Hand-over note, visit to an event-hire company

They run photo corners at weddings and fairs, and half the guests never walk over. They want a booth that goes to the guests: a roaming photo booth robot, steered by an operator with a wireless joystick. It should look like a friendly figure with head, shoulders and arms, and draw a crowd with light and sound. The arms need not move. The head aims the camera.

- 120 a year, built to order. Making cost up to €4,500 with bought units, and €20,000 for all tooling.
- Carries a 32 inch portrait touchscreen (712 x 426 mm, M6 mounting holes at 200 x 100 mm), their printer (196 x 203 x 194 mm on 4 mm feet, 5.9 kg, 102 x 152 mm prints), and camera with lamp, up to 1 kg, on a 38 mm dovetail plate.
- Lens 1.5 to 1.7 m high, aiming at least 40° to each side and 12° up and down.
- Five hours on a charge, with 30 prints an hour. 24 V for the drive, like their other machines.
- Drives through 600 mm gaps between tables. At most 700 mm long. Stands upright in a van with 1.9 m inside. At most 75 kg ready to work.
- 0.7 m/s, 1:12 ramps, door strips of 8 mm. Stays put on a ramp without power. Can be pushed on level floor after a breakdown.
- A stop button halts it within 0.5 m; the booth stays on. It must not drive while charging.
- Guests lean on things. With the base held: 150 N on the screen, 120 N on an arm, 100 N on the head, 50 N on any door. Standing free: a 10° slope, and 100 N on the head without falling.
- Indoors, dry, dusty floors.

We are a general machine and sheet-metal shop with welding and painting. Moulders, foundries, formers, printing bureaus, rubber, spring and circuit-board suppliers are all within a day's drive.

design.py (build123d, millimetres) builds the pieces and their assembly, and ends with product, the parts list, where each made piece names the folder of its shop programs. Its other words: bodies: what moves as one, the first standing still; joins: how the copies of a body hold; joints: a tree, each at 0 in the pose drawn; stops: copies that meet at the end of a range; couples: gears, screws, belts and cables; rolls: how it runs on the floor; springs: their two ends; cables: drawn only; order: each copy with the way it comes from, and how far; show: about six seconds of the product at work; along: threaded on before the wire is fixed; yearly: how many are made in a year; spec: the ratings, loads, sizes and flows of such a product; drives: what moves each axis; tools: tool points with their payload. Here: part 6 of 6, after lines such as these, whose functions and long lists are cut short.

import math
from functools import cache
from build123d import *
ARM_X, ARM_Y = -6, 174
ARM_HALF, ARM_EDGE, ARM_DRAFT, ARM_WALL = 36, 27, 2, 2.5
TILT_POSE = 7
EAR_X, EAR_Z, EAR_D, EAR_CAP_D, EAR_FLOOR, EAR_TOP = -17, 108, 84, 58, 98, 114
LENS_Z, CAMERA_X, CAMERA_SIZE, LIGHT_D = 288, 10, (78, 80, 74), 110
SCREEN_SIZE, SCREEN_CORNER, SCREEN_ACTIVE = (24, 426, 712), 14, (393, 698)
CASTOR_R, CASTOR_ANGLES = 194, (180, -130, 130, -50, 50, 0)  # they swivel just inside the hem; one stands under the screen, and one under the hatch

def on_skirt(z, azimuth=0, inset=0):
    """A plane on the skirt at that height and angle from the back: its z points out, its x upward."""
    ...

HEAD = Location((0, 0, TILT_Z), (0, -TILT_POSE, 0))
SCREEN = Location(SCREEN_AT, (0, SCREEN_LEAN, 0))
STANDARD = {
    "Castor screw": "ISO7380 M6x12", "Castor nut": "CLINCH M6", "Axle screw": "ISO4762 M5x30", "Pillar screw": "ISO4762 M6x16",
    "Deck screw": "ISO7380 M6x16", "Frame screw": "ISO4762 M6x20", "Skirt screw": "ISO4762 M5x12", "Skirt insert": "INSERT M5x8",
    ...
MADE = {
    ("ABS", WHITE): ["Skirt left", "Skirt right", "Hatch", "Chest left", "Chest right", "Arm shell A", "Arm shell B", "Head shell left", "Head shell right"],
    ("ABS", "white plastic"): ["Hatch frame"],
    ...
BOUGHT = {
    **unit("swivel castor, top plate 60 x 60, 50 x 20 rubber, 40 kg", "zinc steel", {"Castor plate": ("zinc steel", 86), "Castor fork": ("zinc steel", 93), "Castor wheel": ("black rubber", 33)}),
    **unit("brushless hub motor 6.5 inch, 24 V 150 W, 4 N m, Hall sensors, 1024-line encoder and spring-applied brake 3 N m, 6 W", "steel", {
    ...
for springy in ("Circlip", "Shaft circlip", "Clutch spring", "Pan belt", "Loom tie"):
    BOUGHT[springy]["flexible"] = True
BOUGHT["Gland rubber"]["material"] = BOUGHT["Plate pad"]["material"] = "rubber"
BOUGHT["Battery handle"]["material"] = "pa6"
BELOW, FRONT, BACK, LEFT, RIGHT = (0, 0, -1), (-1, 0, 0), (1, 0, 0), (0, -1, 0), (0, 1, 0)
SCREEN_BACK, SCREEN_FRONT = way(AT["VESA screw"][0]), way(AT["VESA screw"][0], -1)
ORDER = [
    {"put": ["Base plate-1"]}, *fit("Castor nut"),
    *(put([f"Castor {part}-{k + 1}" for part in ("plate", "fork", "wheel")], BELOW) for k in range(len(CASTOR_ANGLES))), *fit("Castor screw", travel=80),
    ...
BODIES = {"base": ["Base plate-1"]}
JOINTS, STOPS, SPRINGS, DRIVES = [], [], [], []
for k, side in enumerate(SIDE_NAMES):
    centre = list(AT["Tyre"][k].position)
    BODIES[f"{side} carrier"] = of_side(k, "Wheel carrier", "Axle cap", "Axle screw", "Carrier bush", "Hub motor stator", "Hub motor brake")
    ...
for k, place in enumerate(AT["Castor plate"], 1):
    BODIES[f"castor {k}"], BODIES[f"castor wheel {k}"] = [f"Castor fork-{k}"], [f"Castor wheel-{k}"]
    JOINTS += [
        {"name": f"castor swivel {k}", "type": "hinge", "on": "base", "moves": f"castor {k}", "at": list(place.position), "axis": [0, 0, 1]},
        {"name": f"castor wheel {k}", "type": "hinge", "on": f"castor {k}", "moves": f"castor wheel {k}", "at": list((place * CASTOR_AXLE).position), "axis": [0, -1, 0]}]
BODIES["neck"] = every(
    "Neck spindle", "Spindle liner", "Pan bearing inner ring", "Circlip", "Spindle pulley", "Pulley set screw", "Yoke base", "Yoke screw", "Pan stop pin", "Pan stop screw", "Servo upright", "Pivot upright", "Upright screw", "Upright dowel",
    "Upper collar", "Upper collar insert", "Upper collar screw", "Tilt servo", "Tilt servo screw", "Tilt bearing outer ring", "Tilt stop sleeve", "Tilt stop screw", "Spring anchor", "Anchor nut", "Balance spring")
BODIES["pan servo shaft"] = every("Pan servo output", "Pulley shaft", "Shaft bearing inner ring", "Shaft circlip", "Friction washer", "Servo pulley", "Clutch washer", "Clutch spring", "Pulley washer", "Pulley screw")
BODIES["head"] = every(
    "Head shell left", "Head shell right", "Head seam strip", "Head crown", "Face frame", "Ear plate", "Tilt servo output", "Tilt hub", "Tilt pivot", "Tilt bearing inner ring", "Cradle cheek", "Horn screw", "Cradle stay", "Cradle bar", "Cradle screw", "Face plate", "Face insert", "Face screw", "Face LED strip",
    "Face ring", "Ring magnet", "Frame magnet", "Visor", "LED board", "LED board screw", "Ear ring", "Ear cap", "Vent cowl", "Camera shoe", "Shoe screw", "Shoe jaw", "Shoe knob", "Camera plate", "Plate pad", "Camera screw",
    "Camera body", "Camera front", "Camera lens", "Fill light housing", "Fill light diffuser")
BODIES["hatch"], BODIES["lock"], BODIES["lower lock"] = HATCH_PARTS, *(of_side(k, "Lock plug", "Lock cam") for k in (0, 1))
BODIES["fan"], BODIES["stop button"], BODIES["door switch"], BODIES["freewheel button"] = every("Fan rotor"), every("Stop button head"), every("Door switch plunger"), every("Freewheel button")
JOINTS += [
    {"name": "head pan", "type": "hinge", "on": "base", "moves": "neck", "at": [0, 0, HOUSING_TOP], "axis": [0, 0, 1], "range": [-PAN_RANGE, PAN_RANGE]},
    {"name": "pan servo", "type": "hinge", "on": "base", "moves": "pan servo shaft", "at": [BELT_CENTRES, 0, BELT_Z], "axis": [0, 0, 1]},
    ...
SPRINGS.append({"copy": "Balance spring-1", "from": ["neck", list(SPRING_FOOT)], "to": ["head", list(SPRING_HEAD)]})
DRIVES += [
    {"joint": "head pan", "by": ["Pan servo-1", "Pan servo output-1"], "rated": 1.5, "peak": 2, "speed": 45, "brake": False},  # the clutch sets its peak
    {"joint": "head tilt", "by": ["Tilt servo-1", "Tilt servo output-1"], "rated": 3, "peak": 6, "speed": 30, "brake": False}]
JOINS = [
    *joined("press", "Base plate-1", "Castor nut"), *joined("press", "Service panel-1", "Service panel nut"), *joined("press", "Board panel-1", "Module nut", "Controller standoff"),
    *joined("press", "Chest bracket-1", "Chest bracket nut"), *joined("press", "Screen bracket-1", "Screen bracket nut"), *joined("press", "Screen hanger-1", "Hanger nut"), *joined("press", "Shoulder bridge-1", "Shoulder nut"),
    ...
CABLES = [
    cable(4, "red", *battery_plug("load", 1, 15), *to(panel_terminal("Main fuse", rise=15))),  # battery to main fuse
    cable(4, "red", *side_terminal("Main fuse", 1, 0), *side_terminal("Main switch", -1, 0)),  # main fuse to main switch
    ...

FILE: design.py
product = {
    "name": "Roaming photo booth robot",
    "yearly": 120,
    "pieces": {
        **{name: {"folder": name.lower().replace(" ", "_"), "material": material, "finish": finish} for (material, finish), names in MADE.items() for name in names},
        **BOUGHT,
        **{name: {"bought": designation} for name, designation in STANDARD.items()}},
    "bodies": BODIES,
    "joins": JOINS,
    "joints": JOINTS,
    "stops": STOPS,
    "springs": SPRINGS,
    "couples": [{"follows": "pan servo", "drive": "head pan", "between": ["Servo pulley-1", "Spindle pulley-1"], "belt": "Pan belt-1"}],
    "drives": DRIVES,
    "tools": [{"on": "Camera shoe-1", "at": list((HEAD * Pos(CAMERA_X, 0, LENS_Z)).position), "payload_kg": 1}],
    "rolls": {"along": [-1, 0, 0], "wheels": [["left wheel", "Tyre-1"], ["right wheel", "Tyre-2"], *([f"castor wheel {k}", f"Castor wheel-{k}"] for k in range(1, len(CASTOR_ANGLES) + 1))]},
    "cables": CABLES,
    "order": ORDER,
    "show": [
        {"move": {"roll": 600}, "seconds": 1.6},
        {"move": {"head pan": 40, "head tilt": 18}, "seconds": 1.1},
        {"move": {"head pan": -35, "head tilt": -6}, "seconds": 1.7},
        {"move": {"head pan": 0, "head tilt": TILT_POSE}, "seconds": 0.9},
        {"light": True, "seconds": 0.7}],
    "spec": {
        "grams": 60000, "size": [600, 540, 1680], "run_hours": 5,
        "volts": 24,  # screen, PC and printer have 230 V from the power station
        # With its centre of mass 490 high and its castors trailing inward, it takes 93 N m and 19 J to overturn it the worst way: 100 N at the arms, 64 N at the head, or a lean of 18 degrees.
        # Before that, its sprung wheels let it rock a few degrees: from 36 N m forward, onto the skids, 45 sideways and 66 backward. A stop by the brakes pitches it with 36.
        "loads": [  # what the pieces bear with the base held: a guest's push on screen, arm and head, and a hand on the hatch
            {"on": "Screen case-1", "newtons": 150, "way": SCREEN_BACK, "at": list((SCREEN * Pos(0, 0, 6 - SCREEN_SIZE[2] / 2)).position)},
            {"on": "Arm shell A-1", "newtons": 120, "way": list(RIGHT), "at": [ARM_X, -ARM_Y - ARM_HALF, 900]},
            {"on": "Head shell left-1", "newtons": 100, "way": list(RIGHT), "at": list((HEAD * Pos(50, -97, EAR_Z)).position)},
            {"on": "Hatch-1", "newtons": 50, "way": list(FRONT), "at": list(on_skirt(600).origin)}]},
}
